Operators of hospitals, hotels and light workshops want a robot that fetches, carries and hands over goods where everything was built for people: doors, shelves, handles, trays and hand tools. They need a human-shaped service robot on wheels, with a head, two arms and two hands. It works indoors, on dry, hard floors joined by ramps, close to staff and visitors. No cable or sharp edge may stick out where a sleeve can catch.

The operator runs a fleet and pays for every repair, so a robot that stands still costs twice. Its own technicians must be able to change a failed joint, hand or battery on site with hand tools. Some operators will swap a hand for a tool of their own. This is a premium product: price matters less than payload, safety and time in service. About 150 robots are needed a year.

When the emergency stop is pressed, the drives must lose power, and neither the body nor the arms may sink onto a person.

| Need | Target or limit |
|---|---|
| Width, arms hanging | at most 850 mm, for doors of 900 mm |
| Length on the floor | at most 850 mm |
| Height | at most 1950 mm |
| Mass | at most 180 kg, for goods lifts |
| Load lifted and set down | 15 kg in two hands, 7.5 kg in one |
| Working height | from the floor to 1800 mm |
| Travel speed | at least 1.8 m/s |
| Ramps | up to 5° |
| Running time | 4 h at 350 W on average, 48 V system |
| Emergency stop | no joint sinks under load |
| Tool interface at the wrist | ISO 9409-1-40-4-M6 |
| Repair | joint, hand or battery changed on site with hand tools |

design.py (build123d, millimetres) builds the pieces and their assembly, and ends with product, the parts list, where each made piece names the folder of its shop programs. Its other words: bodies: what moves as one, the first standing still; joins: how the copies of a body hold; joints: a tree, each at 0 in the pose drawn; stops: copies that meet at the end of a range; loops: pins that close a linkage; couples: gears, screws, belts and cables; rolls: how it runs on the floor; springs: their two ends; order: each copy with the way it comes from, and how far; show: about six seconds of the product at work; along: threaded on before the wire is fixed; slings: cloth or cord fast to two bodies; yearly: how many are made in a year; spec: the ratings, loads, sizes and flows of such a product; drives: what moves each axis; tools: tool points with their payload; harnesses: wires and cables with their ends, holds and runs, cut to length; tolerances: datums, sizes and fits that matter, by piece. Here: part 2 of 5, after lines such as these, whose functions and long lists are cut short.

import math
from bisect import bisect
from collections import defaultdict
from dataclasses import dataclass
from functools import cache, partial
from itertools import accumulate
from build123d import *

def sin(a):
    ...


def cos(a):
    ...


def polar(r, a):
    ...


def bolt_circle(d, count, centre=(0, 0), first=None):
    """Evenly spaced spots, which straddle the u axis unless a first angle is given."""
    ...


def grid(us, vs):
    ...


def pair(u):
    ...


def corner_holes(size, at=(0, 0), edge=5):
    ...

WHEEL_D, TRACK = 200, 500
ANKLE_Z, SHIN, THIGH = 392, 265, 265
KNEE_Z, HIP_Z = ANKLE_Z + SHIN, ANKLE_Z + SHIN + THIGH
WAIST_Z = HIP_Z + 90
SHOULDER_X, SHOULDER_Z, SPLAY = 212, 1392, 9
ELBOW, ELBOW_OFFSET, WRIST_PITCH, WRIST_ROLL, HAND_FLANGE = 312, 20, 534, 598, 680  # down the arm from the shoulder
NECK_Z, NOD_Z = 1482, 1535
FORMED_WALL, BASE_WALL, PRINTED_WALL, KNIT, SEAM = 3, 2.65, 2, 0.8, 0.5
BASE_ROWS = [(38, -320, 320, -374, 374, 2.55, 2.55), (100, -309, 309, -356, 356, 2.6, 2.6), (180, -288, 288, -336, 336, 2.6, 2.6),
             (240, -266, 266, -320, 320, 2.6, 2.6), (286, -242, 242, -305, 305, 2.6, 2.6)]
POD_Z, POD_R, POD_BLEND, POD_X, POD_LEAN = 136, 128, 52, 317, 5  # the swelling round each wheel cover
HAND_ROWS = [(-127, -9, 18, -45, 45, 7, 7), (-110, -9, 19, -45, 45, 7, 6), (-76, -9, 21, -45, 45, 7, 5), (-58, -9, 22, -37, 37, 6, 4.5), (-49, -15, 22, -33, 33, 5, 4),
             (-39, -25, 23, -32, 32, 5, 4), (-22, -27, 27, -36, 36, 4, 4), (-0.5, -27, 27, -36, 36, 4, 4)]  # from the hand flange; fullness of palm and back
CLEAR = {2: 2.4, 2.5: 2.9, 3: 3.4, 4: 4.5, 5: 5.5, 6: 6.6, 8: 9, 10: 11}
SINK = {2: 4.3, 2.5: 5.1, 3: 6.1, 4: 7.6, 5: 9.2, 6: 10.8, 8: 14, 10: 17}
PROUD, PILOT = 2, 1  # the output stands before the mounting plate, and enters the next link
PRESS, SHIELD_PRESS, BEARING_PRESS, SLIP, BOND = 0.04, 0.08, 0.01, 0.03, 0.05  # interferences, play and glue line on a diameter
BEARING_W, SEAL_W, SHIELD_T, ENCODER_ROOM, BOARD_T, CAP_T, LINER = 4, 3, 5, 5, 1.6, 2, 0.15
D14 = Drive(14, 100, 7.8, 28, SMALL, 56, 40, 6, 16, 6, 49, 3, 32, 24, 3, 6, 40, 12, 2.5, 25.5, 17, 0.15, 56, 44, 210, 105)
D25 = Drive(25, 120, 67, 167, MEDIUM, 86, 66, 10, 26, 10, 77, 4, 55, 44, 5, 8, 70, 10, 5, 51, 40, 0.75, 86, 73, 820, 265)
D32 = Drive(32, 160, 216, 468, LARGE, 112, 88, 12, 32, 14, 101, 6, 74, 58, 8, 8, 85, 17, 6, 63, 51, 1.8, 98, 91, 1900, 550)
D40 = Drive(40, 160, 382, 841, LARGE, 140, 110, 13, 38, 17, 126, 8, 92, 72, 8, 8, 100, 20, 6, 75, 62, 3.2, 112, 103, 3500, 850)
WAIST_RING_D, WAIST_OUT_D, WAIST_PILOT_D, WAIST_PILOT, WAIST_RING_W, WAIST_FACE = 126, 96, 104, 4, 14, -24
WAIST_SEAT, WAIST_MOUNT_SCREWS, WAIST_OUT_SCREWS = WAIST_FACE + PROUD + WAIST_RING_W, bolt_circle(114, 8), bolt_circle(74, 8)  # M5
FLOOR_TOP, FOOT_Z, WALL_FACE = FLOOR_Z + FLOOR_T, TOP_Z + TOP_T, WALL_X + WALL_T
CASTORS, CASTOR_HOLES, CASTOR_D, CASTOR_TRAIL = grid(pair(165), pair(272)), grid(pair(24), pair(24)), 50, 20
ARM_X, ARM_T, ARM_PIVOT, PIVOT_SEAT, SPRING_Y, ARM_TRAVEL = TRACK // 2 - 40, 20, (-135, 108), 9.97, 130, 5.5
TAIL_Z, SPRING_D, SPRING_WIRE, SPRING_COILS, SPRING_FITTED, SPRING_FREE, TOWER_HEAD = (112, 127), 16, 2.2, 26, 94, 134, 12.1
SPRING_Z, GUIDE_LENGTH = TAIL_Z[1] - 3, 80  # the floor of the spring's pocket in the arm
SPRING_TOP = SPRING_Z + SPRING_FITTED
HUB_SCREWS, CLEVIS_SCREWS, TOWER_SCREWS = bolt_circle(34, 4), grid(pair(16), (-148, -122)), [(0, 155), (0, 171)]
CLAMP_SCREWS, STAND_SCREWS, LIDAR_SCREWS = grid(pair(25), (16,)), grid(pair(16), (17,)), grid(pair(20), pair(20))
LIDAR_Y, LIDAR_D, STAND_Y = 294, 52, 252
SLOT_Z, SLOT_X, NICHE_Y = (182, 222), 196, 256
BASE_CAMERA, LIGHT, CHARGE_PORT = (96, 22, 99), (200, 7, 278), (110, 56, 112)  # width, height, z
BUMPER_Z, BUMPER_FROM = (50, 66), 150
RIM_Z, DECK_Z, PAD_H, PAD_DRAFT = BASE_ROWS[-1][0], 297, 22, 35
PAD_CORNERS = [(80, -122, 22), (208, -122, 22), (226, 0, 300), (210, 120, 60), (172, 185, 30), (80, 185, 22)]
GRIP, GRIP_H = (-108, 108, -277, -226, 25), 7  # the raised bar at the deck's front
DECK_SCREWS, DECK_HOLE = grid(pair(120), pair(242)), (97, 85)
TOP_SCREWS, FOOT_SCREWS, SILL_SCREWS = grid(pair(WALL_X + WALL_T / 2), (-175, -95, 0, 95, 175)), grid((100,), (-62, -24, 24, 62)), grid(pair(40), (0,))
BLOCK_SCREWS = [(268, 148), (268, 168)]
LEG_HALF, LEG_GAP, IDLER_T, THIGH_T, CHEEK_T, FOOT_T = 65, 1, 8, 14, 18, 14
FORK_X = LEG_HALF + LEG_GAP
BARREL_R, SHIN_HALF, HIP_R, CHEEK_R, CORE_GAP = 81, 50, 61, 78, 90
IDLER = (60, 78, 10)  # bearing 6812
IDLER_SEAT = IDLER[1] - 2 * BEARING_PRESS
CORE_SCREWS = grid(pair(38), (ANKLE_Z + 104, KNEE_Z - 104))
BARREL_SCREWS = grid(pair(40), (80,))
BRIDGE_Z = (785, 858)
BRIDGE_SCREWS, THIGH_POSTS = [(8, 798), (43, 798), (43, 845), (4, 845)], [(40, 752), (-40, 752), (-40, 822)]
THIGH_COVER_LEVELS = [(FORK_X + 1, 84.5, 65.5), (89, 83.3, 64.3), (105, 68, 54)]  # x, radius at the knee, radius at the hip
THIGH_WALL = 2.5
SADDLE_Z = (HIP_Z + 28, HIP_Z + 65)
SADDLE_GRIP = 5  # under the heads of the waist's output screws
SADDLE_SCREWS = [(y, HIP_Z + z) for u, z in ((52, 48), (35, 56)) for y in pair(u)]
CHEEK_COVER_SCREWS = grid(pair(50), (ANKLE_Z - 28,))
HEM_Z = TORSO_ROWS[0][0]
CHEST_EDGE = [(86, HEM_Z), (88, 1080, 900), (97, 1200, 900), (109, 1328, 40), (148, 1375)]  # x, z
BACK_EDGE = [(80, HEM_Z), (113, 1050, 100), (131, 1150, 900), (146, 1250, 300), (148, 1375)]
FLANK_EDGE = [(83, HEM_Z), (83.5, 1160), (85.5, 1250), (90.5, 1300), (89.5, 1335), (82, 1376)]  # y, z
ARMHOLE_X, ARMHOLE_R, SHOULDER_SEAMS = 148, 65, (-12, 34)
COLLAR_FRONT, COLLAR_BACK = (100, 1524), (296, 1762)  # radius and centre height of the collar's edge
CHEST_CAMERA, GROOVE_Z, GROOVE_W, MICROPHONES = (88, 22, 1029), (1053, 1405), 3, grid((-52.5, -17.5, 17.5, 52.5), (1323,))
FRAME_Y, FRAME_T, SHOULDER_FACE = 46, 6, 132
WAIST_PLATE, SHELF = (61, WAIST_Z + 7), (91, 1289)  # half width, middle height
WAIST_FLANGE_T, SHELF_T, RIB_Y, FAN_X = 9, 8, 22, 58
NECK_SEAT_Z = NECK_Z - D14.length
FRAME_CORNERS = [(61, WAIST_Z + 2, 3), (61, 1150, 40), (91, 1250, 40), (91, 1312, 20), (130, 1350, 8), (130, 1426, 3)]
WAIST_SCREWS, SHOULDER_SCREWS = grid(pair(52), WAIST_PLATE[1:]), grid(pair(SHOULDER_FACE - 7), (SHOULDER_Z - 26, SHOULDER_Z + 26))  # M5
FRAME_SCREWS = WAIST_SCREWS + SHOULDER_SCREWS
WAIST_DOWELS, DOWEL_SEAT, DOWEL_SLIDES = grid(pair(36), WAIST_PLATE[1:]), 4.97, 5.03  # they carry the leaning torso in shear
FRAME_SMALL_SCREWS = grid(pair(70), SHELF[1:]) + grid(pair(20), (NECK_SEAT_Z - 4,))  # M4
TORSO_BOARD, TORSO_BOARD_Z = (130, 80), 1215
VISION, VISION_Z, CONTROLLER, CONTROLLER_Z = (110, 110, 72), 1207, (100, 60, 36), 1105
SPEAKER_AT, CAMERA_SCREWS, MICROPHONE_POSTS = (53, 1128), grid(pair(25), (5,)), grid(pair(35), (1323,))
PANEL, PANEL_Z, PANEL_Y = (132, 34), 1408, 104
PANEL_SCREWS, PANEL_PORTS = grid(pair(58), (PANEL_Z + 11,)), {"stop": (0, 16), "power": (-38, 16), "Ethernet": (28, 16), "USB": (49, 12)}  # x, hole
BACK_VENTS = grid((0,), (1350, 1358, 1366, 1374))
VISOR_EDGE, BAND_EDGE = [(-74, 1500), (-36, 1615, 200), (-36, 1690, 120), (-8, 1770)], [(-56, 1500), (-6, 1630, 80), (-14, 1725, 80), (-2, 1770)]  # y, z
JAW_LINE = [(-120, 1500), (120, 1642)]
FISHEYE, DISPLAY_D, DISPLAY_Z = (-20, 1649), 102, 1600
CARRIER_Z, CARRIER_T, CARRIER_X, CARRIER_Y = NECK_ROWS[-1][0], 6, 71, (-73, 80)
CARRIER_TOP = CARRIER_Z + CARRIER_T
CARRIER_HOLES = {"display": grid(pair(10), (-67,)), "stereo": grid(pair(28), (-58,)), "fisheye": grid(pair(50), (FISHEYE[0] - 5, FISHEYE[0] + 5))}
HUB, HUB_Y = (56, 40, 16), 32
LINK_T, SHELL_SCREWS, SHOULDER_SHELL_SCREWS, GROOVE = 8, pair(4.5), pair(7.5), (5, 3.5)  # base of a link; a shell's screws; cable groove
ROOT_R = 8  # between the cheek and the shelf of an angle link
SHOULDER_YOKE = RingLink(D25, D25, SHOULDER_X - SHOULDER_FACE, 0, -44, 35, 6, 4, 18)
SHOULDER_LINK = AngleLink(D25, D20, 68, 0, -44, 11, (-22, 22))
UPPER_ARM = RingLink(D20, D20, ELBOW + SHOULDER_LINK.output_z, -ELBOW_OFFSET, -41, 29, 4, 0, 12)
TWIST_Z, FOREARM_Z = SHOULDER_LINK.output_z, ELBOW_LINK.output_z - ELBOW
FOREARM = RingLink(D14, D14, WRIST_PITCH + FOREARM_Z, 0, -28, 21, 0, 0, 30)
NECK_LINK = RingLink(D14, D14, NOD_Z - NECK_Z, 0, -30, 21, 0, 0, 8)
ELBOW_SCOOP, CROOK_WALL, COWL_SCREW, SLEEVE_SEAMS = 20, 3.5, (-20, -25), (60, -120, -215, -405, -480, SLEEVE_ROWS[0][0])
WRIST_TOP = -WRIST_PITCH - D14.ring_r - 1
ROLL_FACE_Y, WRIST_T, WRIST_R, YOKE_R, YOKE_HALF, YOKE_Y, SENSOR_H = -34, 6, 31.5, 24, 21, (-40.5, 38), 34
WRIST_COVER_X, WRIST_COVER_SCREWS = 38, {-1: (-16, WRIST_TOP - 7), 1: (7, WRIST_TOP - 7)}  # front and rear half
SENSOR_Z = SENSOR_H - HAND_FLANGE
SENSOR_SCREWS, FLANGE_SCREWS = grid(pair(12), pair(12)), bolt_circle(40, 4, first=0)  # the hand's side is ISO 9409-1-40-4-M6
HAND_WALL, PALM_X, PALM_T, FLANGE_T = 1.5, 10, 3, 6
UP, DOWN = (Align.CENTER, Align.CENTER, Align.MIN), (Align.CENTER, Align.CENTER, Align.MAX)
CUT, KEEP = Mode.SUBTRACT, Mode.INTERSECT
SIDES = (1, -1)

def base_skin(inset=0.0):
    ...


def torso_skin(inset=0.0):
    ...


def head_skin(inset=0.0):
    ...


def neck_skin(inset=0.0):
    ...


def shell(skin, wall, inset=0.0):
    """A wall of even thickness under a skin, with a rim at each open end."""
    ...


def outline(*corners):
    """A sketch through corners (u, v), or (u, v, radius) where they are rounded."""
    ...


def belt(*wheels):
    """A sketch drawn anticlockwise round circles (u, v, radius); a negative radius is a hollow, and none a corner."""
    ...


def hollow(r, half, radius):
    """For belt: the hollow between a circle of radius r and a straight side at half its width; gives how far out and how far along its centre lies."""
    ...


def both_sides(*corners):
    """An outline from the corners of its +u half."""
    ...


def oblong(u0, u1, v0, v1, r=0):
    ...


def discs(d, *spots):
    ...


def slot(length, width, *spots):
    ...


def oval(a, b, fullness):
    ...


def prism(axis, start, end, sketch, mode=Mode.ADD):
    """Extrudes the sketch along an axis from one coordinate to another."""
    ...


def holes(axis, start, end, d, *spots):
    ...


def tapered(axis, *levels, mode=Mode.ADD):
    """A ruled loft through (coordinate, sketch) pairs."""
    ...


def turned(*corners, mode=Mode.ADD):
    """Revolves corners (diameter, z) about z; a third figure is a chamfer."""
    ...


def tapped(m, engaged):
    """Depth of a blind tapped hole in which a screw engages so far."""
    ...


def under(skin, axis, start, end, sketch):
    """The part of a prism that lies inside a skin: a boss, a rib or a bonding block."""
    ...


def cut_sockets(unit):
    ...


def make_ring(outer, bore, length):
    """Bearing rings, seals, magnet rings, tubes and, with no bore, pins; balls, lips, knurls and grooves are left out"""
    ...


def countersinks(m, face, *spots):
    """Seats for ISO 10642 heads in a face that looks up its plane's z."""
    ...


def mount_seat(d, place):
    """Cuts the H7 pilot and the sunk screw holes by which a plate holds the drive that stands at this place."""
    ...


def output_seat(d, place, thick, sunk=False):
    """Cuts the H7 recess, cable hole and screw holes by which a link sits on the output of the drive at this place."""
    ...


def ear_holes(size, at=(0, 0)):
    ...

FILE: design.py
def make_castor_wheel():
    with BuildPart() as wheel:
        turned((8.2, -12), (CASTOR_D, -12, 2), (CASTOR_D, 12, 2), (8.2, 12))
    return wheel.part


def make_hub_stator():
    """Axle flange, bearings, stator, encoder and brake of a hub motor; the flange is z = 0."""
    with BuildPart() as stator:
        turned((0, 0), (48, 0), (48, 12), (140, 12), (140, 48), (0, 48))
        holes("z", 0, 12, 6, *HUB_SCREWS)
    return stator.part


def make_hub_rotor():
    with BuildPart() as rotor:
        turned((49, 6), (164, 6), (164, 54), (0, 54), (0, 49), (142, 49), (142, 11), (49, 11))
    return rotor.part


def make_tyre():
    with BuildPart() as tyre:
        turned((164, 5), (WHEEL_D, 5, 5), (WHEEL_D, 55, 5), (164, 55))
    return tyre.part


def make_wheel_arm():
    (low, high), axle = TAIL_Z, WHEEL_D / 2
    with BuildPart() as arm:
        prism("x", -ARM_T / 2, ARM_T / 2, belt((*ARM_PIVOT, 13), (0, axle, 28), (100, low - 30, -30), (SPRING_Y + 10, low), (SPRING_Y + 10, high), (100, high + 30, -30), (0, axle, 28)))
        holes("x", -ARM_T, ARM_T, 12, ARM_PIVOT)
        holes("x", -ARM_T, ARM_T, 16, (0, axle))
        holes("x", -ARM_T, ARM_T, CLEAR[6], *((u, axle + v) for u, v in HUB_SCREWS))
        holes("z", SPRING_Z, high, SPRING_D + 1.5, (0, SPRING_Y))
    return arm.part


def make_wheel_clevis():
    y, z = ARM_PIVOT
    with BuildPart() as clevis:
        prism("x", -22, 22, belt((y - 20, FLOOR_TOP), (y + 20, FLOOR_TOP), (y + 20, z - 8), (y, z, 13), (y - 20, z - 8)))
        prism("y", y - 20, y + 20, oblong(-ARM_T / 2 - 0.2, ARM_T / 2 + 0.2, FLOOR_TOP + 6, z + 20), CUT)
        holes("x", -22, 22, PIVOT_SEAT, ARM_PIVOT)
        holes("z", FLOOR_TOP, FLOOR_TOP + tapped(6, 8), 6, *CLEVIS_SCREWS)
    return clevis.part


def make_spring_tower():
    """Seats the spring. Its ledge stops the wheel arm below, and the screw that guides the spring stops it above."""
    low, tip = TAIL_Z[0], SPRING_Y + 10
    travel, seat = (tip - ARM_PIVOT[0]) * sin(ARM_TRAVEL), SPRING_TOP
    with BuildPart() as tower:
        prism("x", -ARM_T / 2, ARM_T / 2, outline((tip - 12, FLOOR_TOP), (tip + 40, FLOOR_TOP), (tip + 24, seat + TOWER_HEAD, 6), (tip - 21, seat + TOWER_HEAD), (tip - 21, seat),
                                                  (tip + 8, seat, 5), (tip + 8, low - travel, 5), (tip - 12, low - travel)))
        holes("z", seat, seat + TOWER_HEAD, 10, (0, SPRING_Y))
        holes("z", FLOOR_TOP, FLOOR_TOP + tapped(6, 8), 6, *TOWER_SCREWS)
    return tower.part


def make_wheel_spring():
    """The room that the coils take up"""
    return make_ring(SPRING_D, SPRING_D - 2 * SPRING_WIRE, SPRING_FITTED)


def make_lidar():
    with BuildPart() as lidar:
        prism("z", 0, 27, oblong(-27, 27, -27, 27, 6))
        turned((0, 27), (LIDAR_D, 27), (LIDAR_D, 45), (LIDAR_D - 2, 45), (LIDAR_D - 5, 69, 2), (0, 69))
        holes("z", 0, 8, 3, *LIDAR_SCREWS)
    return lidar.part


def make_depth_camera():
    """Looks along -y from its back at y = 0; tapped in the back and underneath."""
    with BuildPart() as camera:
        prism("y", -28, 0, oblong(-44, 44, -12, 12, 8))
        holes("y", -28, -27, 10, (-28, 0), (0, 0), (28, 0))
        holes("y", -7, 0, 3, *CAMERA_SCREWS)
        holes("z", -12, -5, 3, *grid(pair(25), (-12,)))
        cut_sockets("Depth camera")
    return camera.part


def make_charging_port():
    with BuildPart() as port:
        prism("y", 316, 342, oblong(-48, 48, FLOOR_TOP, 134, 4))
        for x in pair(24):
            prism("y", 342, 343, oblong(x - 14, x + 14, 100, 124, 3))
        holes("z", FLOOR_TOP, FLOOR_TOP + 7, 3, *grid(pair(25), (326,)))
    return port.part


def window(size):
    width, height, z = size
    return slot(width, height, (0, z))


def port_window(border=0):
    width, height, z = CHARGE_PORT
    return oblong(border - width / 2, width / 2 - border, z + border - height / 2, z + height / 2 - border, 6)


def lidar_slot():
    return oblong(-SLOT_X, SLOT_X, *SLOT_Z, 6)


def make_base_shell():
    with BuildPart() as tub:
        prism("z", BASE_ROWS[0][0], RIM_Z, oblong(-400, 400, -400, 400))
        add(shell(base_skin, BASE_WALL), mode=KEEP)
        prism("y", -400, 400, lidar_slot(), CUT)
        prism("y", -400, -200, window(BASE_CAMERA) + window(LIGHT), CUT)
        prism("y", 200, 400, port_window(), CUT)
    return tub.part


def make_base_inlay(opening, side=-1, proud=0):
    """What fills an opening of the base shell."""
    with BuildPart() as inlay:
        prism("y", side * 200, side * 400, opening)
        add(shell(base_skin, BASE_WALL + proud, -proud) if proud else shell(base_skin, BASE_WALL), mode=KEEP)
    return inlay.part


def make_base_camera_window():
    return make_base_inlay(window(BASE_CAMERA))


def make_light_strip():
    return make_base_inlay(window(LIGHT))


def make_port_bezel():
    return make_base_inlay(port_window() - port_window(8), 1, proud=1.2)


def make_lidar_niche():
    """Half of the recess in which a lidar stands."""
    (low, high), t = SLOT_Z, 3
    with BuildPart() as niche:
        prism("y", -332, t - NICHE_Y, oblong(0, SLOT_X + t, low - t, high + t))
        prism("y", -332, -NICHE_Y, lidar_slot(), CUT)
        prism("z", low, low + 3, oblong(0, 33, -LIDAR_Y - 33, -NICHE_Y))  # plinth round the lidar
        holes("z", low - t, low + 3, LIDAR_D + 2, (0, -LIDAR_Y))
        holes("y", -NICHE_Y, t - NICHE_Y, 2.5, *((138 + 6 * i + 3 * (j % 2), low + 8 + 6 * j) for i in range(8) for j in range(5)))
        holes("y", -NICHE_Y, t - NICHE_Y, 8, (126, high - 12))
        add(base_skin(BASE_WALL), mode=KEEP)
    return niche.part


def make_shell_block():
    with BuildPart() as block:
        add(under(base_skin(BASE_WALL), "y", 140, 176, outline((260, FLOOR_TOP), (320, FLOOR_TOP), (320, 110), (280, 110), (260, FLOOR_TOP + 12))))
        holes("z", FLOOR_TOP, FLOOR_TOP + 10, 2.3, *BLOCK_SCREWS)
    return block.part


def make_bumper():
    with BuildPart() as bumper:
        prism("z", *BUMPER_Z, oval(324, 381, 2.55))
        prism("z", *BUMPER_Z, oblong(-400, 400, -400, -BUMPER_FROM), KEEP)
        add(base_skin(), mode=CUT)
    return bumper.part


def make_wheel_cover():
    with BuildPart() as cover:
        prism("z", 0, 5, discs(2 * POD_R))
        prism("z", 0, 5, oblong(POD_Z - 30, 200, -200, 200), CUT)
        holes("z", 3.5, 5, 24)
        with Locations((0, 0, 3.5)), PolarLocations(68, 3, start_angle=60):
            add(prism("z", 0, 2, slot(72, 10, (0, 0)), Mode.PRIVATE), mode=CUT)
    return cover.part


def rim_body(inset, below=0):
    """Outside of the deck rim, or with the wall as inset its tool."""
    _, _, a, _, b, fullness, _ = BASE_ROWS[-1]
    rise, side = DECK_Z - 0.1 - RIM_Z - inset, inset / cos(45)
    foot = [(-below, -below)] if inset else [(0.18, 0.4), (0.55, 0.55)]
    return tapered("z", *((RIM_Z + up, oval(a - side - back, b - side - back, fullness)) for up, back in (*foot, (rise, rise))), mode=Mode.PRIVATE)


def rim_opening():
    return oval(214, 276, 2.6) + discs(14, *DECK_SCREWS)


def make_deck_rim():
    with BuildPart() as rim:
        add(rim_body(0))
        add(rim_body(FORMED_WALL), mode=CUT)
        prism("z", RIM_Z, DECK_Z, rim_opening(), CUT)
    return rim.part


def deck_swellings(inset):
    """The two raised sides and the front bar, outside or (with the wall as inset) inside."""
    with BuildPart(mode=Mode.PRIVATE) as raised:
        for base, height in ((outline(*PAD_CORNERS), PAD_H), (outline(*((-x, y, r) for x, y, r in PAD_CORNERS[::-1])), PAD_H), (oblong(*GRIP), GRIP_H)):
            foot = inset * (1 - sin(PAD_DRAFT)) / cos(PAD_DRAFT) + 0.5
            z = DECK_Z + FORMED_WALL - inset
            tapered("z", *((z + h, offset(base, -foot - h * sin(PAD_DRAFT) / cos(PAD_DRAFT), mode=Mode.PRIVATE)) for h in (0, height)))
        fillet([e for solid in raised.solids() for e in solid.faces().sort_by(Axis.Z)[-1].edges()], 8 - inset)
    return raised.part


def deck_outline():
    return oval(230, 293, 2.6)


def deck_opening():
    return oblong(-DECK_HOLE[0], DECK_HOLE[0], -DECK_HOLE[1], DECK_HOLE[1], 4)


def make_deck():
    with BuildPart() as deck:
        prism("z", DECK_Z, DECK_Z + FORMED_WALL, deck_outline())
        add(deck_swellings(0))
        add(deck_swellings(FORMED_WALL), mode=CUT)
        prism("z", DECK_Z, DECK_Z + 40, deck_opening(), CUT)
        holes("z", DECK_Z, DECK_Z + FORMED_WALL, CLEAR[3], *DECK_SCREWS)
        countersinks(3, Pos(0, 0, DECK_Z + FORMED_WALL), *DECK_SCREWS)
    return deck.part


# ================================================================ leg
def leg_place(z, plug=1):
    return Plane((LEG_HALF + PROUD, 0, z), x_dir=(0, 0, plug), z_dir=(-1, 0, 0)).location


ANKLE, KNEE, HIP = leg_place(ANKLE_Z), leg_place(KNEE_Z, -1), leg_place(HIP_Z)
WAIST = Plane((0, 0, WAIST_Z), x_dir=(0, -1, 0)).location


def sunk_holes(axis, face, back, m, *spots):
    """Counterbored holes for cap screws whose heads lie flush with that face."""
    holes(axis, face, back, CLEAR[m], *spots)
    holes(axis, face, face + math.copysign(m, back - face), SINK[m], *spots)


def idler_spigot(z):
    bore, _, width = IDLER
    prism("x", -LEG_HALF, -FORK_X, discs(bore + 6, (0, z)))
    prism("x", -FORK_X, -FORK_X - width, discs(bore, (0, z)))
    holes("x", -LEG_HALF, -FORK_X - width, bore - 12, (0, z))


def idler_seat(z, thick):
    _, outer, width = IDLER
    holes("x", -FORK_X, -FORK_X - width - 0.5, IDLER_SEAT, (0, z))
    holes("x", -FORK_X, -FORK_X - thick, outer - 6, (0, z))


def arch(r, z, foot):
    """A round head on straight sides."""
    return belt((r, foot), (0, z, r), (-r, foot)) if foot < z else belt((-r, foot), (0, z, r), (r, foot))


def make_pedestal_cheek(side):
    face = side * (FORK_X + CHEEK_T)
    with BuildPart() as cheek:
        prism("x", side * FORK_X, face, arch(CHEEK_R, ANKLE_Z, FOOT_Z))
        prism("x", side * FORK_X, side * 112, oblong(-CHEEK_R, CHEEK_R, FOOT_Z, FOOT_Z + FOOT_T))
        holes("z", FOOT_Z, FOOT_Z + FOOT_T, CLEAR[10], *((side * x, y) for x, y in FOOT_SCREWS))
        holes("x", face, face - side * tapped(3, 5), 3, *CHEEK_COVER_SCREWS)
        if side > 0:
            output_seat(D40, ANKLE, CHEEK_T - PILOT)
        else:
            idler_seat(ANKLE_Z, CHEEK_T)
    return cheek.part


def make_pedestal_cover():
    r, t, low = CHEEK_R + 5, PRINTED_WALL, DECK_Z + 5
    with BuildPart() as cover:
        for inset, mode in ((0, Mode.ADD), (t, CUT)):
            with BuildPart(mode=mode):
                tapered("x", (96 - inset, discs(2 * (r - inset), (0, ANKLE_Z))), (114 - inset, discs(130 - inset, (0, ANKLE_Z))))
                prism("x", 90, 120, oblong(-r, r, low, DECK_Z + FORMED_WALL + PAD_H + 1 + inset), CUT)
                prism("x", FORK_X, 96 - inset, arch(r - inset, ANKLE_Z, low))
        prism("x", FORK_X + CHEEK_T, 113, discs(10, *CHEEK_COVER_SCREWS))
        screw_wells("x", FORK_X + CHEEK_T, 120, *CHEEK_COVER_SCREWS)
    return cover.part


def screw_wells(axis, seat, outside, *spots):
    """Deep counterbores for M3 screws, whose heads bear 3 from the seat."""
    holes(axis, seat, outside, CLEAR[3], *spots)
    holes(axis, seat + math.copysign(3, outside - seat), outside, SINK[3], *spots)


def make_pedestal_sill():
    top = ANKLE_Z - BARREL_R - 2
    with BuildPart() as sill:
        prism("z", FOOT_Z, top, oblong(-LEG_HALF, LEG_HALF, -83, 83, 2))
        prism("z", FOOT_Z, top - PRINTED_WALL, oblong(2 - LEG_HALF, LEG_HALF - 2, -81, 81), CUT)
        prism("z", FOOT_Z, top, discs(10, *SILL_SCREWS))
        screw_wells("z", FOOT_Z, top, *SILL_SCREWS)
    return sill.part


def shin_outline():
    y, z = hollow(BARREL_R, SHIN_HALF, 40)
    return belt((0, ANKLE_Z, BARREL_R), (y, ANKLE_Z + z, -40), (y, KNEE_Z - z, -40), (0, KNEE_Z, BARREL_R), (-y, KNEE_Z - z, -40), (-y, ANKLE_Z + z, -40))


def side_seam(side):
    prism("x", side * LEG_HALF, side * (LEG_HALF - 0.6), slot(2.2, SHIN - 2 * BARREL_R, (0, ANKLE_Z + SHIN / 2)), CUT)


def make_shin_drive_plate():
    with BuildPart() as plate:
        prism("x", LEG_HALF - D40.nose, LEG_HALF, shin_outline())
        for place in (ANKLE, KNEE):
            mount_seat(D40, place)
        sunk_holes("x", LEG_HALF, 0, 8, *CORE_SCREWS)
        side_seam(1)
    return plate.part


def barrel_screws():
    return [(y, z + s * v) for y, v in BARREL_SCREWS for z, s in ((ANKLE_Z, 1), (KNEE_Z, -1))]


def make_shin_idler_plate():
    with BuildPart() as plate:
        prism("x", -LEG_HALF, IDLER_T - LEG_HALF, shin_outline())
        for z in (ANKLE_Z, KNEE_Z):
            idler_spigot(z)
        sunk_holes("x", -LEG_HALF, 0, 5, *CORE_SCREWS)
        sunk_holes("x", -LEG_HALF, 0, 3, *barrel_screws())
        side_seam(-1)
    return plate.part


def make_shin_core():
    left, right, low, high = LEG_HALF - D40.nose, IDLER_T - LEG_HALF, ANKLE_Z + CORE_GAP, KNEE_Z - CORE_GAP
    with BuildPart() as core:
        prism("z", low, high, oblong(right, left, -SHIN_HALF, SHIN_HALF))
        prism("z", low, high, outline((right, -22), (right + 20, -22, 4), (right + 20, -44, 11), (left - 23, -44, 11), (left - 23, 44, 11), (right + 20, 44, 11), (right + 20, 22, 4), (right, 22)), CUT)
        holes("x", left, left - tapped(8, 15), 8, *CORE_SCREWS)
        holes("x", right, right + tapped(5, 9), 5, *CORE_SCREWS)
    return core.part


def make_barrel_cover():
    """Round the ankle drive; turned over, round the knee drive."""
    left, right = LEG_HALF - D40.nose - 0.3, IDLER_T - LEG_HALF
    with BuildPart() as cover:
        prism("x", right, left, shin_outline())
        prism("x", right, left, oblong(-100, 100, 0, ANKLE_Z + CORE_GAP - 0.3), KEEP)
        holes("x", right, left, 2 * BARREL_R - 5, (0, ANKLE_Z))
        prism("x", right, left, oblong(-34, 34, ANKLE_Z, KNEE_Z), CUT)
        holes("x", right, right + 10, 2.3, *((y, ANKLE_Z + z) for y, z in BARREL_SCREWS))
    return cover.part


def thigh_outline(knee_r, hip_r):
    blend_r = 160 - hip_r
    y, z = hollow(knee_r, hip_r, blend_r)
    return belt((0, KNEE_Z, knee_r), (y, KNEE_Z + z, -blend_r), (0, HIP_Z, hip_r), (-y, KNEE_Z + z, -blend_r))


def make_thigh_plate(side):
    inner, outer = side * FORK_X, side * (FORK_X + THIGH_T)
    with BuildPart() as plate:
        prism("x", inner, outer, thigh_outline(BARREL_R - 1, HIP_R))
        prism("x", inner + side * 5, outer, oblong(-28, 28, KNEE_Z + 58, BRIDGE_Z[0] - 2, 12), CUT)
        holes("x", inner, outer, CLEAR[8], *BRIDGE_SCREWS)
        sunk_holes("x", inner, outer, 4, *THIGH_POSTS)
        for d, place, z in ((D40, KNEE, KNEE_Z), (D32, HIP, HIP_Z)):
            output_seat(d, place, THIGH_T - PILOT) if side > 0 else idler_seat(z, THIGH_T)
    return plate.part


def make_thigh_bridge():
    low, high = BRIDGE_Z
    with BuildPart() as bridge:
        prism("x", -FORK_X, FORK_X, outline((-6, low, 4), (56, low, 4), (56, high, 4), (-45, high, 2), (-45, high - 7, 2), (-6, high - 16, 12)))
        holes("x", -FORK_X, FORK_X, 32, (25, 821))
        prism("y", -6, -3, oblong(-46, 46, low + 8, low + 42, 9), CUT)
        for x in pair(FORK_X):
            holes("x", x, x - math.copysign(tapped(8, 11), x), 8, *BRIDGE_SCREWS)
    return bridge.part


def thigh_cover_body(inset):
    """Outside of the thigh cover, or with the wall as inset its tool."""
    shifts = ((0, inset), (0.35 * inset, inset), (inset, 0.5 * inset))
    return tapered("x", *((x - back, thigh_outline(knee - side, hip - side)) for (x, knee, hip), (back, side) in zip(THIGH_COVER_LEVELS, shifts)), mode=Mode.PRIVATE)


def make_thigh_cover():
    with BuildPart() as cover:
        add(thigh_cover_body(0))
        add(thigh_cover_body(THIGH_WALL), mode=CUT)
    return cover.part


def make_knee_guard():
    """A crescent on the bevel of the thigh cover."""
    (x0, r0, _), (x1, r1, _) = THIGH_COVER_LEVELS[1:]
    with BuildPart() as guard:
        tapered("x", (x0, discs(2 * r0 + 4, (0, KNEE_Z))), (x1, discs(2 * r1 + 4, (0, KNEE_Z))))
        tapered("x", (x0, discs(2 * r0, (0, KNEE_Z))), (x1, discs(2 * r1, (0, KNEE_Z))), mode=CUT)
        prism("y", -100, 100, outline((x0 + 4, 0), (x1 - 1, 0), (x1 - 1, KNEE_Z + 26), (x0 + 4, KNEE_Z + 8)), KEEP)
    return guard.part


def make_thigh_post():
    length = THIGH_COVER_LEVELS[-1][0] - THIGH_WALL - FORK_X - THIGH_T
    with BuildPart() as post:
        turned((0, 0), (19, 0, 0.5), (19, length, 0.5), (0, length))
        holes("z", 0, tapped(4, 10), 4)
    return post.part


def make_hip_drive_plate():
    with BuildPart() as plate:
        prism("x", LEG_HALF - D32.nose, LEG_HALF, arch(HIP_R, HIP_Z, SADDLE_Z[1]))
        mount_seat(D32, HIP)
        sunk_holes("x", LEG_HALF, 0, 8, *SADDLE_SCREWS)
    return plate.part


def make_hip_idler_plate():
    with BuildPart() as plate:
        prism("x", -LEG_HALF, IDLER_T - LEG_HALF, arch(HIP_R, HIP_Z, SADDLE_Z[1]))
        idler_spigot(HIP_Z)
        sunk_holes("x", -LEG_HALF, 0, 5, *SADDLE_SCREWS)
    return plate.part


def make_hip_saddle():
    """Joins the two hip plates over the hip drive, and carries the waist drive's output."""
    left, right, face = LEG_HALF - D32.nose, IDLER_T - LEG_HALF, WAIST_Z + WAIST_FACE
    with BuildPart() as saddle:
        prism("x", right, left, oblong(-HIP_R, HIP_R, *SADDLE_Z))
        holes("x", right, left, D32.od + 4, (0, HIP_Z))
        prism("z", SADDLE_Z[1], face + PILOT, discs(WAIST_OUT_D + 8))
        holes("z", face, face + PILOT, WAIST_OUT_D)
        prism("z", HIP_Z, face, discs(40) + slot(45, 14, (-22.5, 0)), CUT)  # way for the trunk cable
        holes("z", HIP_Z, face, CLEAR[5], *WAIST_OUT_SCREWS)
        holes("z", HIP_Z, face - SADDLE_GRIP, SINK[5], *WAIST_OUT_SCREWS)
        holes("x", left, left - tapped(8, 12), 8, *SADDLE_SCREWS)
        holes("x", right, right + tapped(5, 9), 5, *SADDLE_SCREWS)
    return saddle.part


def make_hip_cover():
    left, right = LEG_HALF - D32.nose, IDLER_T - LEG_HALF + 0.3
    with BuildPart() as cover:
        prism("x", right, left, arch(HIP_R, HIP_Z, SADDLE_Z[0] - 0.3))
        holes("x", right, left, D32.od + 4, (0, HIP_Z))
    return cover.part


# ================================================================ torso
SHOULDER = Plane((SHOULDER_FACE, 0, SHOULDER_Z), x_dir=(0, 0, -1), z_dir=(-1, 0, 0)).location
NECK = Plane((0, 0, NECK_Z), x_dir=(0, -1, 0), z_dir=(0, 0, -1)).location


def edge_holes(axis, edges, m, engaged, *spots):
    """Blind tapped holes in two opposite edges, the higher one first."""
    for edge, s in zip(edges, SIDES):
        holes(axis, edge, edge - s * tapped(m, engaged), m, *spots)


def make_waist_plate():
    """The waist drive comes up through it, and the outer ring of its bearing is screwed to the round flange."""
    half, z = WAIST_PLATE
    seat, step, top = WAIST_Z + WAIST_SEAT, WAIST_Z + WAIST_SEAT + WAIST_FLANGE_T, WAIST_Z + D25.seat_z
    with BuildPart() as plate:
        prism("z", seat, step, discs(WAIST_RING_D))
        prism("z", step, top, oblong(-half, half, -FRAME_Y, FRAME_Y, 2))
        holes("z", seat, top, D25.od + 2)
        holes("z", seat, seat + WAIST_PILOT + 0.5, WAIST_PILOT_D)
        holes("z", seat, seat + tapped(5, 7), 5, *WAIST_MOUNT_SCREWS)
        edge_holes("y", pair(FRAME_Y), 5, 10, *WAIST_SCREWS)
        for s in SIDES:
            holes("y", s * FRAME_Y, s * (FRAME_Y - 10), DOWEL_SEAT, *WAIST_DOWELS)
        edge_holes("x", pair(half), 3, 6, *grid((-RIB_Y, 0, RIB_Y), (z,)))
    return plate.part


def make_torso_frame():
    with BuildPart() as frame:
        prism("y", 0, FRAME_T, both_sides(*FRAME_CORNERS))
        for opening in (oblong(-32, 32, 1050, 1146, 10), oblong(-38, 38, 1170, 1272, 10), oblong(-105, 105, 1352, 1398, 10), oblong(-24, 24, 1300, 1340, 8)):
            prism("y", 0, FRAME_T, opening, CUT)
        holes("y", 0, FRAME_T, CLEAR[5], *FRAME_SCREWS)
        holes("y", 0, FRAME_T, DOWEL_SLIDES, *WAIST_DOWELS)
        holes("y", 0, FRAME_T, CLEAR[4], *FRAME_SMALL_SCREWS)
        holes("y", 0, FRAME_T, CLEAR[3], *corner_holes(VISION, (0, VISION_Z), 8), *grid(pair(SPEAKER_AT[0]), SPEAKER_AT[1:]),
              *((x, CHEST_CAMERA[2] + z) for x, z in CAMERA_SCREWS))
        holes("y", 0, FRAME_T, 3, *PANEL_SCREWS, *MICROPHONE_POSTS, *corner_holes(TORSO_BOARD, (0, TORSO_BOARD_Z)), *ear_holes(CONTROLLER, (0, CONTROLLER_Z)))
    return frame.part


def make_fan_shelf():
    half, z = SHELF
    low, high = z - SHELF_T / 2, z + SHELF_T / 2
    with BuildPart() as shelf:
        prism("z", low, high, oblong(-half, half, -FRAME_Y, FRAME_Y, 2))
        prism("z", low, high, oblong(-32, 32, -38, 38, 10), CUT)
        holes("z", low, high, 38, *grid(pair(FAN_X), (0,)))
        holes("z", low, high, 3, *(spot for x in pair(FAN_X) for spot in corner_holes((40, 40), (x, 0), 4)[::3]))
        edge_holes("y", pair(FRAME_Y), 4, 8, *FRAME_SMALL_SCREWS[:2])
        edge_holes("x", pair(half), 3, 6, *grid((-RIB_Y, 0, RIB_Y), (z,)))
    return shelf.part


def make_shoulder_plate():
    with BuildPart() as plate:
        prism("x", SHOULDER_FACE - D25.seat_z, SHOULDER_FACE - PROUD, oblong(-FRAME_Y, FRAME_Y, SHOULDER_Z - 45, SHOULDER_Z + 45, 12))
        mount_seat(D25, SHOULDER)
        edge_holes("y", pair(FRAME_Y), 5, 10, *SHOULDER_SCREWS[:2])
    return plate.part


def rear_seat(d, z, sense, centre=(0, 0)):
    """The spigot and screw holes by which a plate, whose face is z, holds a drive by its rear."""
    prism("z", z, z + sense * 0.8, discs(d.rear_bore - SLIP, centre) - discs(d.rear_bore - 3.5, centre))
    holes("z", z + sense, z - sense * LINK_T, CLEAR[3], *((centre[0] + u, centre[1] + v) for u, v in d.rear_screws))


def make_neck_plate():
    with BuildPart() as plate:
        prism("z", NECK_SEAT_Z - LINK_T, NECK_SEAT_Z, oblong(-30, 30, -FRAME_Y, FRAME_Y, 2))
        rear_seat(D14, NECK_SEAT_Z, 1)
        holes("z", NECK_SEAT_Z - LINK_T, NECK_SEAT_Z + 1, 16)
        edge_holes("y", pair(FRAME_Y), 4, 8, *FRAME_SMALL_SCREWS[2:])
    return plate.part


def make_vision_computer():
    w, d, h = VISION
    with BuildPart() as computer:
        prism("z", 0, h, oblong(-w / 2, w / 2, -d / 2, d / 2, 5))
        with Locations((0, 0, h)), GridLocations(7, 1, 14, 1):
            Box(3.5, d - 14, 6, align=DOWN, mode=CUT)
        holes("z", 0, 8, 3, *corner_holes(VISION, edge=8))
        cut_sockets("Vision computer")
    return computer.part


def make_fan():
    with BuildPart() as fan:
        prism("z", 0, 10, oblong(-20, 20, -20, 20, 3))
        holes("z", 0, 10, 38)
        prism("z", 0, 9, discs(20))
        with PolarLocations(14.5, 7):
            Box(10, 3, 6, align=UP)
        holes("z", 0, 10, CLEAR[3], *corner_holes((40, 40), edge=4))
    return fan.part


def make_speaker():
    with BuildPart() as speaker:
        Box(16, 2 * FRAME_Y, 38)
        tapered("x", (4, slot(40, 10, (0, 0))), (8, slot(62, 32, (0, 0))), mode=CUT)
        edge_holes("y", pair(FRAME_Y), 3, 6, (0, 0))
    return speaker.part


def make_microphone_array():
    with BuildPart() as array:
        Box(120, 14, BOARD_T, align=UP)
        prism("z", BOARD_T, 6, discs(6, *((x, 0) for x, _ in MICROPHONES)))
        holes("z", 0, BOARD_T, 3.2, *((x, 0) for x, _ in MICROPHONE_POSTS))
    return array.part


def panel_outline(grow=0.0):
    w, h = PANEL
    return oblong(-w / 2 - grow, w / 2 + grow, PANEL_Z - h / 2 - grow, PANEL_Z + h / 2 + grow, 6 + grow)


def make_switch_panel():
    seat = FRAME_Y + FRAME_T
    with BuildPart() as panel:
        prism("y", seat, PANEL_Y, panel_outline())
        prism("y", seat, PANEL_Y - 3, panel_outline(-2), CUT)
        prism("y", seat, PANEL_Y, discs(9, *PANEL_SCREWS))
        screw_wells("y", seat, PANEL_Y, *PANEL_SCREWS)
        prism("y", seat, seat + 28, oblong(-56, 56, PANEL_Z - 20, PANEL_Z), CUT)  # way for the wires
        for x, d in PANEL_PORTS.values():
            holes("y", PANEL_Y - 3, PANEL_Y, d + 0.3, (x, PANEL_Z))
    return panel.part

def make_panel_part(d, depth, head_d, head_h):
    """A round switch, or with a sunk head a socket, for one panel hole: the panel's face is z = 0."""
    with BuildPart() as part:
        turned((0, -depth), (d - 2, -depth), (d - 2, -10), (d, -10), (d, 0), (d + 3, 0), (d + 3, 2), (head_d, 2), (head_d, head_h + 2), (0, head_h + 2))
    return part.part


def make_stop_body():
    """The four parts of a 16 mm emergency stop button have the sizes of its data sheet."""
    with BuildPart() as body:
        Cylinder(10, 5, align=UP)
        fillet(body.edges().group_by(Axis.Z)[-1], 1.2)
        Cylinder(8, 9.5, align=DOWN)
        holes("z", 0, 5, 13.42)
    return body.part


def make_stop_head():
    with BuildPart() as head:
        prism("z", 13, 27, discs(30))
        fillet(head.edges().group_by(Axis.Z)[-1], 7)
        fillet(head.edges().group_by(Axis.Z)[0], 1.5)
        prism("z", 4.2, 13, discs(13.12))
        with BuildSketch(Plane.XY.offset(27)):  # arrows that show the way to turn
            for a in (0, 120, 240):
                SlotArc(CenterArc((0, 0), 5.7, a, 60), 1.05)
                with Locations(Location((*polar(5.7, a), 0), (0, 0, a + 30))):
                    RegularPolygon(2.1, 3)
        extrude(amount=-0.7, mode=CUT)
    return head.part


def make_stop_nut():
    with BuildPart() as nut:
        prism("z", -6, -2, discs(20) - discs(16) - discs(2, *bolt_circle(20, 12, first=0)))
    return nut.part


def make_stop_contacts():
    with BuildPart() as contacts:
        prism("z", -15.5, -9.5, oblong(-10, 10, -10, 10, 2))
        with Locations(*((x, 0, -28) for x in pair(4.4))):
            Box(8.5, 17.8, 12.5, align=UP)
            with GridLocations(0, 13.32, 1, 2):
                Box(2.8, 0.5, 6, align=DOWN)
    return contacts.part


def panel_sketch(edge):
    return both_sides(*edge, (ARMHOLE_X, 1500))


def collar_sketch(collar, grow=0.0):
    return discs(2 * (collar[0] + grow), (0, collar[1]))


def chest_outline():
    return panel_sketch(CHEST_EDGE) - collar_sketch(COLLAR_FRONT)


def breastbone_slot():
    return slot(GROOVE_W, GROOVE_Z[1] - GROOVE_Z[0], (0, sum(GROOVE_Z) / 2))


def vent_slots():
    return slot(130, 4, *BACK_VENTS)


def back_outline():
    return panel_sketch(BACK_EDGE) - collar_sketch(COLLAR_BACK)


def make_chest():
    with BuildPart() as chest:
        prism("y", -200, SHOULDER_SEAMS[0], chest_outline() - window(CHEST_CAMERA) - discs(2, *MICROPHONES))
        add(shell(torso_skin, FORMED_WALL), mode=KEEP)
        with BuildPart(mode=CUT):  # breastbone line
            prism("y", -200, 0, breastbone_slot())
            add(torso_skin(1), mode=CUT)
    return chest.part


def make_back():
    with BuildPart() as back:
        prism("y", SHOULDER_SEAMS[1] + SEAM, 200, back_outline() - panel_outline(SEAM) - vent_slots())
        add(shell(torso_skin, FORMED_WALL), mode=KEEP)
    return back.part


def make_chest_camera_window():
    with BuildPart() as pane:
        prism("y", -200, 0, window(CHEST_CAMERA))
        add(shell(torso_skin, FORMED_WALL), mode=KEEP)
    return pane.part


def make_cover_rib(plate, side, z, depth):
    """A bow bonded across the chest (side -1) or the back at height z, whose two legs are screwed to the edges of a frame plate."""
    half, screw_z = plate
    with BuildPart() as rib:
        prism("x", -half - 4, half + 4, outline(*((side * y, h) for y, h in ((RIB_Y - 6, screw_z - 5), (RIB_Y + 20, screw_z - 5), (depth, z - 6), (150, z - 6), (150, z + 6),
                                                                             (depth - 4, z + 6), (RIB_Y + 16, screw_z + 5), (RIB_Y - 6, screw_z + 5)))))
        prism("z", 900, 1500, oblong(-half, half, -depth, depth, 12), CUT)
        holes("x", -half - 4, half + 4, CLEAR[3], (side * RIB_Y, screw_z))
        add(torso_skin(FORMED_WALL), mode=KEEP)
    return rib.part


RIBS = {"Lower chest rib": (WAIST_PLATE, -1, 1075, 90), "Upper chest rib": (SHELF, -1, 1289, 98), "Lower back rib": (WAIST_PLATE, 1, 1040, 88), "Upper back rib": (SHELF, 1, 1289, 114)}


def flank_vents():
    """A staggered field that narrows toward the hem."""
    return [(y, z) for k, z in enumerate(range(1046, 1290, 9)) for y in range(-58 + 5 * (k % 2), 10, 10) if y > -58 + (1100 - z) / 2]


@cache
def make_flank():
    skin, top = torso_skin(PRINTED_WALL / 2), CHEST_EDGE[-1][1]
    with BuildPart() as flank:
        for edge, y in ((CHEST_EDGE, -200), (BACK_EDGE, 200)):
            prism("y", 10, y, outline(*((c[0] + SEAM, *c[1:]) for c in edge), (200, top), (200, edge[0][1])))
        prism("x", 0, 200, outline(*FLANK_EDGE, (200, top + 1), (200, HEM_Z)), CUT)
        holes("x", 0, 200, 2 * ARMHOLE_R, (0, SHOULDER_Z))
        add(shell(torso_skin, PRINTED_WALL), mode=KEEP)
        for half, z in (WAIST_PLATE, SHELF):
            add(under(skin, "x", half, 200, discs(11, (0, z))))
            screw_wells("x", half, 200, (0, z))
        vents = discs(4, *(v for v in flank_vents() if math.dist(v, (0, SHELF[1])) > 10)) + slot(20, 3, *grid((44,), range(1052, 1290, 8))) + slot(7, 30, (22, 1093))
        prism("x", 100, 200, vents, CUT)
    return flank.part


def make_armhole_plate():
    """Closes the torso round the shoulder yoke; it is bonded to the shoulder plate."""
    with BuildPart() as plate:
        add(under(torso_skin(FORMED_WALL + SEAM), "x", ARMHOLE_X - 3, ARMHOLE_X - 1, oblong(-100, 100, SHOULDER_Z - 75, 1500)))
        add(under(torso_skin(FORMED_WALL + SEAM), "x", SHOULDER_FACE - PROUD, ARMHOLE_X - 2, discs(113, (0, SHOULDER_Z))))
        holes("x", 100, 200, 107, (0, SHOULDER_Z))
    return plate.part


def make_collar():
    """Two legs are screwed to the front frame, so that chest and back come off without it."""
    front, seat = SHOULDER_SEAMS[0] + SEAM, -FRAME_Y - FRAME_T
    with BuildPart() as collar:
        prism("y", -200, front, collar_sketch(COLLAR_FRONT, -SEAM))
        prism("y", front, SHOULDER_SEAMS[1], oblong(-ARMHOLE_X, ARMHOLE_X, SHOULDER_Z, 1500))
        prism("y", SHOULDER_SEAMS[1], 200, collar_sketch(COLLAR_BACK, -SEAM))
        add(shell(torso_skin, FORMED_WALL + 1, -1), mode=KEEP)
        for x, z in PANEL_SCREWS:
            add(under(torso_skin(1), "y", seat - 6, seat, oblong(x - 7, x + 7, z - 6, 1500)))
        holes("y", seat - 6, seat, CLEAR[3], *PANEL_SCREWS)
        add(neck_skin(), mode=CUT)
    return collar.part


# ================================================================ head
NOD = NECK * NECK_LINK.place


def make_neck_cover():
    with BuildPart() as cover:
        add(shell(neck_skin, KNIT))
    return cover.part


def head_bracket_screws():
    return grid((-NECK_LINK.face_y + 2.5,), (-12, 12))


def make_head_bracket():
    face = -NECK_LINK.face_y
    with BuildPart() as bracket:
        prism("x", face - PILOT, face + WRIST_T, arch(19, NOD_Z, CARRIER_Z))
        output_seat(D14, NOD, WRIST_T, sunk=True)
        holes("z", CARRIER_Z - tapped(3, 6), CARRIER_Z, 3, *head_bracket_screws())
    return bracket.part


def make_head_carrier():
    front, rear = CARRIER_Y
    middle = CARRIER_Z + CARRIER_T / 2
    with BuildPart() as carrier:
        prism("z", CARRIER_Z, CARRIER_TOP, both_sides((44, front, 20), (CARRIER_X, -36, 20), (CARRIER_X, 14, 40), (54, 54, 40), (18, rear, 10)))
        prism("z", CARRIER_Z, CARRIER_TOP, oblong(-40, 22, -48, -6, 8), CUT)
        holes("z", CARRIER_Z, CARRIER_TOP, 14, (45, 2))
        holes("z", CARRIER_Z, CARRIER_TOP, CLEAR[3], *head_bracket_screws())
        holes("z", CARRIER_Z, CARRIER_TOP, 3, *(spot for spots in CARRIER_HOLES.values() for spot in spots), *ear_holes(HUB, (0, HUB_Y)))
        edge_holes("x", pair(CARRIER_X), 3, 5, (FISHEYE[0], middle))
        holes("y", rear, rear - tapped(3, 5), 3, *grid(pair(8), (middle,)))
    return carrier.part


def make_display():
    with BuildPart() as display:
        prism("y", -80, -75, discs(DISPLAY_D, (0, DISPLAY_Z)))
        prism("z", CARRIER_TOP, CARRIER_TOP + 3, oblong(-16, 16, -76, -62))
        holes("z", CARRIER_TOP, CARRIER_TOP + 3, CLEAR[3], *CARRIER_HOLES["display"])
    return display.part


def make_stereo_camera():
    z = CARRIER_TOP + 35
    with BuildPart() as camera:
        prism("y", -76, -63, oblong(-40, 40, z, z + 22, 5))
        prism("y", -84, -76, discs(14, *grid(pair(30), (z + 11,))))
        prism("z", z, z + 3, oblong(-34, 34, -64, -53))
        holes("z", z, z + 3, CLEAR[3], *CARRIER_HOLES["stereo"])
    return camera.part


def make_fisheye_camera():
    """Looks along +x; y = 0 is its middle."""
    with BuildPart() as camera:
        prism("x", 55, 67, oblong(-10, 10, CARRIER_TOP, FISHEYE[1] + 10))
        prism("x", 67, 74, discs(10, (0, FISHEYE[1])))
        prism("z", CARRIER_TOP, CARRIER_TOP + 3, oblong(45, 56, -10, 10))
        holes("z", CARRIER_TOP, CARRIER_TOP + 3, CLEAR[3], (50, -5), (50, 5))
    return camera.part


def head_part(front_edge, rear_edge, wall=PRINTED_WALL):
    """The head's wall between two lines of its side view, above the jaw line."""
    prism("x", -100, 100, outline(*rear_edge, *front_edge[::-1]))
    prism("x", -100, 100, outline(*JAW_LINE, (120, 1800), (-120, 1800)), KEEP)
    add(shell(head_skin, wall), mode=KEEP)


def make_visor():
    with BuildPart() as visor:
        head_part([(-130, 1500), (-130, 1770)], VISOR_EDGE)
    return visor.part


def make_head_band():
    screw = (FISHEYE[0], CARRIER_Z + CARRIER_T / 2)
    with BuildPart() as band:
        head_part(VISOR_EDGE, BAND_EDGE, wall=3)
        for s in SIDES:
            add(under(head_skin(PRINTED_WALL / 2), "x", s * CARRIER_X, s * 100, discs(10, screw)))
            holes("x", s * (CARRIER_X + 2), s * 100, SINK[3], screw)
        holes("x", -100, 100, CLEAR[3], screw)
        holes("x", -100, 100, 11, FISHEYE)
    return band.part


def make_head_shell():
    screws = grid(pair(8), (CARRIER_Z + CARRIER_T / 2,))
    with BuildPart() as skull:
        head_part([(c[0] + SEAM, *c[1:]) for c in BAND_EDGE], [(130, 1500), (130, 1770)])
        add(under(head_skin(PRINTED_WALL / 2), "y", CARRIER_Y[1], 120, oblong(-14, 14, CARRIER_Z + 0.2, CARRIER_TOP + 4)))
        screw_wells("y", CARRIER_Y[1], 120, *screws)
    return skull.part


# ================================================================ arms
# The arm's frame: the shoulder's centre is the origin, the arm hangs along -z, +x is outward. The right arm is the left one turned about.
YOKE = Plane((SHOULDER_FACE, 0, SHOULDER_Z), x_dir=(0, 0, 1), z_dir=(-1, 0, 0)).location
ARM = Pos(SHOULDER_X, 0, SHOULDER_Z) * Rot(0, -SPLAY, 0)
FOREARM_FRAME = Pos(0, 0, FOREARM_Z) * Rot(0, 0, 90)
ROLL = Plane((0, ROLL_FACE_Y, -WRIST_ROLL), x_dir=(sin(60), 0, cos(60)), z_dir=(0, 1, 0)).location


def make_ring_link(k):
    r, w, rib_end = k.holds.ring_r, k.half, k.holds.ring_r + 2 - k.length
    front, seat, rear = k.face_y + PROUD, k.face_y + k.holds.seat_z, k.sits_on.out_d / 2 + 3
    sides = []
    for s in (-1, 1):
        if w - s * k.offset < r:
            out, along = hollow(r, w - s * k.offset, 12)
            sides.append((k.offset + s * out, along - k.length, -12))
        else:
            sides.append((s * w, rib_end))
    with BuildPart() as link:
        prism("y", front, rear, belt((w, PILOT), (-w, PILOT), sides[0], (k.offset, -k.length, r), sides[1]))
        prism("x", -100, 100, outline((front + k.crank, PILOT), (front, rib_end), (front, -k.length - r), (seat, -k.length - r), (seat, rib_end - k.toe, k.toe_r),
                                      (rear, -LINK_T), (rear, PILOT)), KEEP)
        prism("y", seat, rear, oblong(3 - w, w - 3, rib_end - 25, -LINK_T, 6.2), CUT)  # channel between the ribs
        output_seat(k.sits_on, Pos(), LINK_T)
        mount_seat(k.holds, k.place)
        if k is SHOULDER_YOKE:
            holes("x", -w, w, 3, COWL_SCREW)
        elif k is UPPER_ARM:
            edge_holes("x", pair(w), 3, 5, *grid(SHELL_SCREWS, (-LINK_T / 2,)))
        elif k is FOREARM:
            edge_holes("x", pair(w), 3, 5, (0, -LINK_T / 2))
    return link.part


def make_angle_link(k):
    w, r, shelf = k.holds.od / 2, k.sits_on.out_d / 2 + 3, LINK_T - k.drop
    front, inner = k.face_y - k.thick, k.face_y + PILOT
    feet = [k.offset + x for x in k.foot]
    waists = [(x + s * 9, shelf + 3, -9) if abs(x) < r else (x, shelf + 3) for x, s in zip(feet, (-1, 1))]
    flares = [[(x, inner + 5, 9), (k.offset + s * w, -0.55 * w, 9)] if abs(x - k.offset) < w else [] for x, s in zip(feet, (-1, 1))]
    with BuildPart() as link:
        prism("y", front, inner + ROOT_R, belt((0, 0, r), waists[0], (feet[0], -k.drop), (feet[1], -k.drop), waists[1]))
        prism("z", -k.drop, shelf + ROOT_R, outline((feet[0], front), (feet[1], front), *flares[1], (k.offset + w, w, 0.7 * w), (k.offset - w, w, 0.7 * w), *flares[0][::-1]))
        prism("x", -k.drop, k.drop, oblong(inner, k.drop, shelf, k.drop, ROOT_R), CUT)
        output_seat(k.sits_on, k.place, k.thick, sunk=True)
        rear_seat(k.holds, -k.drop, -1, (k.offset, 0))
        prism("y", front, front + GROOVE[1], oblong(-GROOVE[0] / 2, GROOVE[0] / 2, -k.drop, 0), CUT)
        if k is SHOULDER_LINK:
            edge_holes("y", (w, front), 3, 5, *grid(SHOULDER_SHELL_SCREWS, (shelf - LINK_T / 2,)))
        else:
            edge_holes("x", (k.offset + w, k.offset - w), 3, 5, *grid(SHELL_SCREWS, (shelf - LINK_T / 2,)))
    return link.part


def make_wrist_link():
    """A cheek on the wrist pitch drive, and square to it the ring for the wrist roll drive."""
    face, front, top = -FOREARM.face_y, ROLL_FACE_Y + PROUD, -WRIST_PITCH - D14.ring_r - 1.5
    outer, low = face + WRIST_T, 20 - WRIST_ROLL
    with BuildPart() as link:
        prism("x", face - PILOT, outer, belt((0, -WRIST_PITCH, 19), (front, top), (14, top)))
        prism("y", front, 14, oblong(0, outer, low, top))
        holes("y", front, 14, D14.od + 2, (0, -WRIST_ROLL))
        prism("y", front, front + D14.nose, belt((0, -WRIST_ROLL, D14.ring_r), (outer, low), (outer, top), (0, top)))
        output_seat(D14, FOREARM_FRAME * FOREARM.place, WRIST_T, sunk=True)
        mount_seat(D14, ROLL)
        holes("x", outer, outer - tapped(3, 4), 3, *WRIST_COVER_SCREWS.values())
        with Locations(Pos(outer, 0, -WRIST_PITCH) * Rot(60, 0, 0)):
            Box(2 * GROOVE[1], GROOVE[0], 25, align=DOWN, mode=CUT)
    return link.part


def yoke_outline():
    x, z = hollow(YOKE_R, YOKE_HALF, 12)
    return belt((0, -WRIST_ROLL, YOKE_R), (-x, -WRIST_ROLL - z, -12), (-YOKE_HALF, SENSOR_Z), (YOKE_HALF, SENSOR_Z), (x, -WRIST_ROLL - z, -12))


def make_wrist_yoke():
    front, rear = YOKE_Y
    with BuildPart() as yoke:
        prism("y", front, front + WRIST_T, yoke_outline())
        prism("y", front, ROLL_FACE_Y + PILOT, discs(D14.out_d + 4, (0, -WRIST_ROLL)))
        prism("y", front, rear, oblong(-YOKE_HALF, YOKE_HALF, SENSOR_Z, SENSOR_Z + LINK_T))
        output_seat(D14, ROLL, ROLL_FACE_Y - front, sunk=True)
        prism("y", front, front + GROOVE[1], oblong(-GROOVE[0] / 2, GROOVE[0] / 2, SENSOR_Z, -WRIST_ROLL), CUT)
        prism("z", SENSOR_Z, SENSOR_Z + 14, slot(GROOVE[0], 28, (0, front)), CUT)
        holes("z", SENSOR_Z, SENSOR_Z + LINK_T, CLEAR[4], *SENSOR_SCREWS)
        holes("y", rear, rear - tapped(3, 4), 3, *grid(pair(12), (SENSOR_Z + LINK_T / 2,)))
    return yoke.part


def make_yoke_cap():
    with BuildPart() as cap:
        prism("y", YOKE_Y[0] - 2, YOKE_Y[0], yoke_outline())
        chamfer(cap.faces().sort_by(Axis.Y)[0].edges(), 1.2)
    return cap.part


def make_yoke_cheek():
    screws = grid(pair(12), (SENSOR_Z + LINK_T / 2,))
    with BuildPart() as cheek:
        prism("y", YOKE_Y[1], YOKE_Y[1] + 4, yoke_outline())
        holes("y", YOKE_Y[1], YOKE_Y[1] + 4, CLEAR[3], *screws)
        countersinks(3, Plane((0, YOKE_Y[1] + 4, 0), x_dir=(-1, 0, 0), z_dir=(0, 1, 0)).location, *screws)
    return cheek.part


def make_wrist_cover(side):
    """The front (-1) or the rear half."""
    front, rear, top, t = ROLL_FACE_Y + PROUD, ROLL_FACE_Y + D14.length + CAP_T + 0.25, WRIST_TOP, HAND_WALL
    seat, screw = WRIST_T - FOREARM.face_y, WRIST_COVER_SCREWS[side]
    with BuildPart() as cover:
        for inset, mode in ((0, Mode.ADD), (t, CUT)):
            prism("y", front - t + inset, rear + t - inset, belt((0, -WRIST_ROLL, WRIST_R - inset), (18, 18 - WRIST_ROLL, 20 - inset), (WRIST_COVER_X - inset, top), (inset - 33, top)), mode)
        holes("y", front - t, front, D14.out_d + 5, (0, -WRIST_ROLL))
        prism("x", seat, WRIST_COVER_X, discs(10, screw))
        holes("x", seat, WRIST_COVER_X, CLEAR[3], screw)
        countersinks(3, Plane.YZ.offset(WRIST_COVER_X).location, screw)
        prism("y", side * SEAM / 2, side * 50, oblong(-50, 50, -700, top), KEEP)
    return cover.part


def make_force_sensor():
    with BuildPart() as sensor:
        turned((25, 0), (50, 0, 0.5), (50, 12), (48, 12), (48, 14), (50, 14), (50, SENSOR_H, 0.5), (0, SENSOR_H), (0, 4), (25, 4))
        holes("z", 0, 10, 6, *FLANGE_SCREWS, polar(20, 45))
        holes("z", SENSOR_H - 9, SENSOR_H, 4, *SENSOR_SCREWS)
    return sensor.part


def make_sensor_cuff():
    _, _, a, _, b, fullness, _ = HAND_ROWS[-1]
    with BuildPart() as cuff:
        prism("z", SEAM, SENSOR_H, oval(a, b, fullness))
        prism("z", SEAM, SENSOR_H - HAND_WALL, oval(a - HAND_WALL, b - HAND_WALL, fullness), CUT)
        prism("z", 0, SENSOR_H, discs(50.4) + oblong(-4, 4, 2 - b, 0), CUT)
    return cuff.part


def cowl_body(inset):
    """In the shoulder yoke's frame, where +x is up."""
    levels = ((17.5, (-60, 60, -60, 60), 58), (32, (-48, 56, -52, 52), 30), (54, (-47, 50, -52, 52), 8))
    return tapered("z", *((-z, oblong(*(v - math.copysign(inset, v) for v in box), r - inset)) for z, box, r in levels), mode=Mode.PRIVATE)


def make_shoulder_cowl():
    k = SHOULDER_YOKE
    with BuildPart() as cowl:
        add(cowl_body(0))
        add(cowl_body(PRINTED_WALL), mode=CUT)
        for s in SIDES:
            add(under(cowl_body(PRINTED_WALL / 2), "x", s * k.half, s * 70, discs(10, COWL_SCREW)))
            screw_wells("x", s * k.half, s * 70, COWL_SCREW)
        holes("y", -70, 70, 92, (0, -k.length))
        prism("y", -70, k.face_y + PROUD, oblong(-70, 70, -k.length, -34), CUT)  # the shoulder link passes here
    return cowl.part
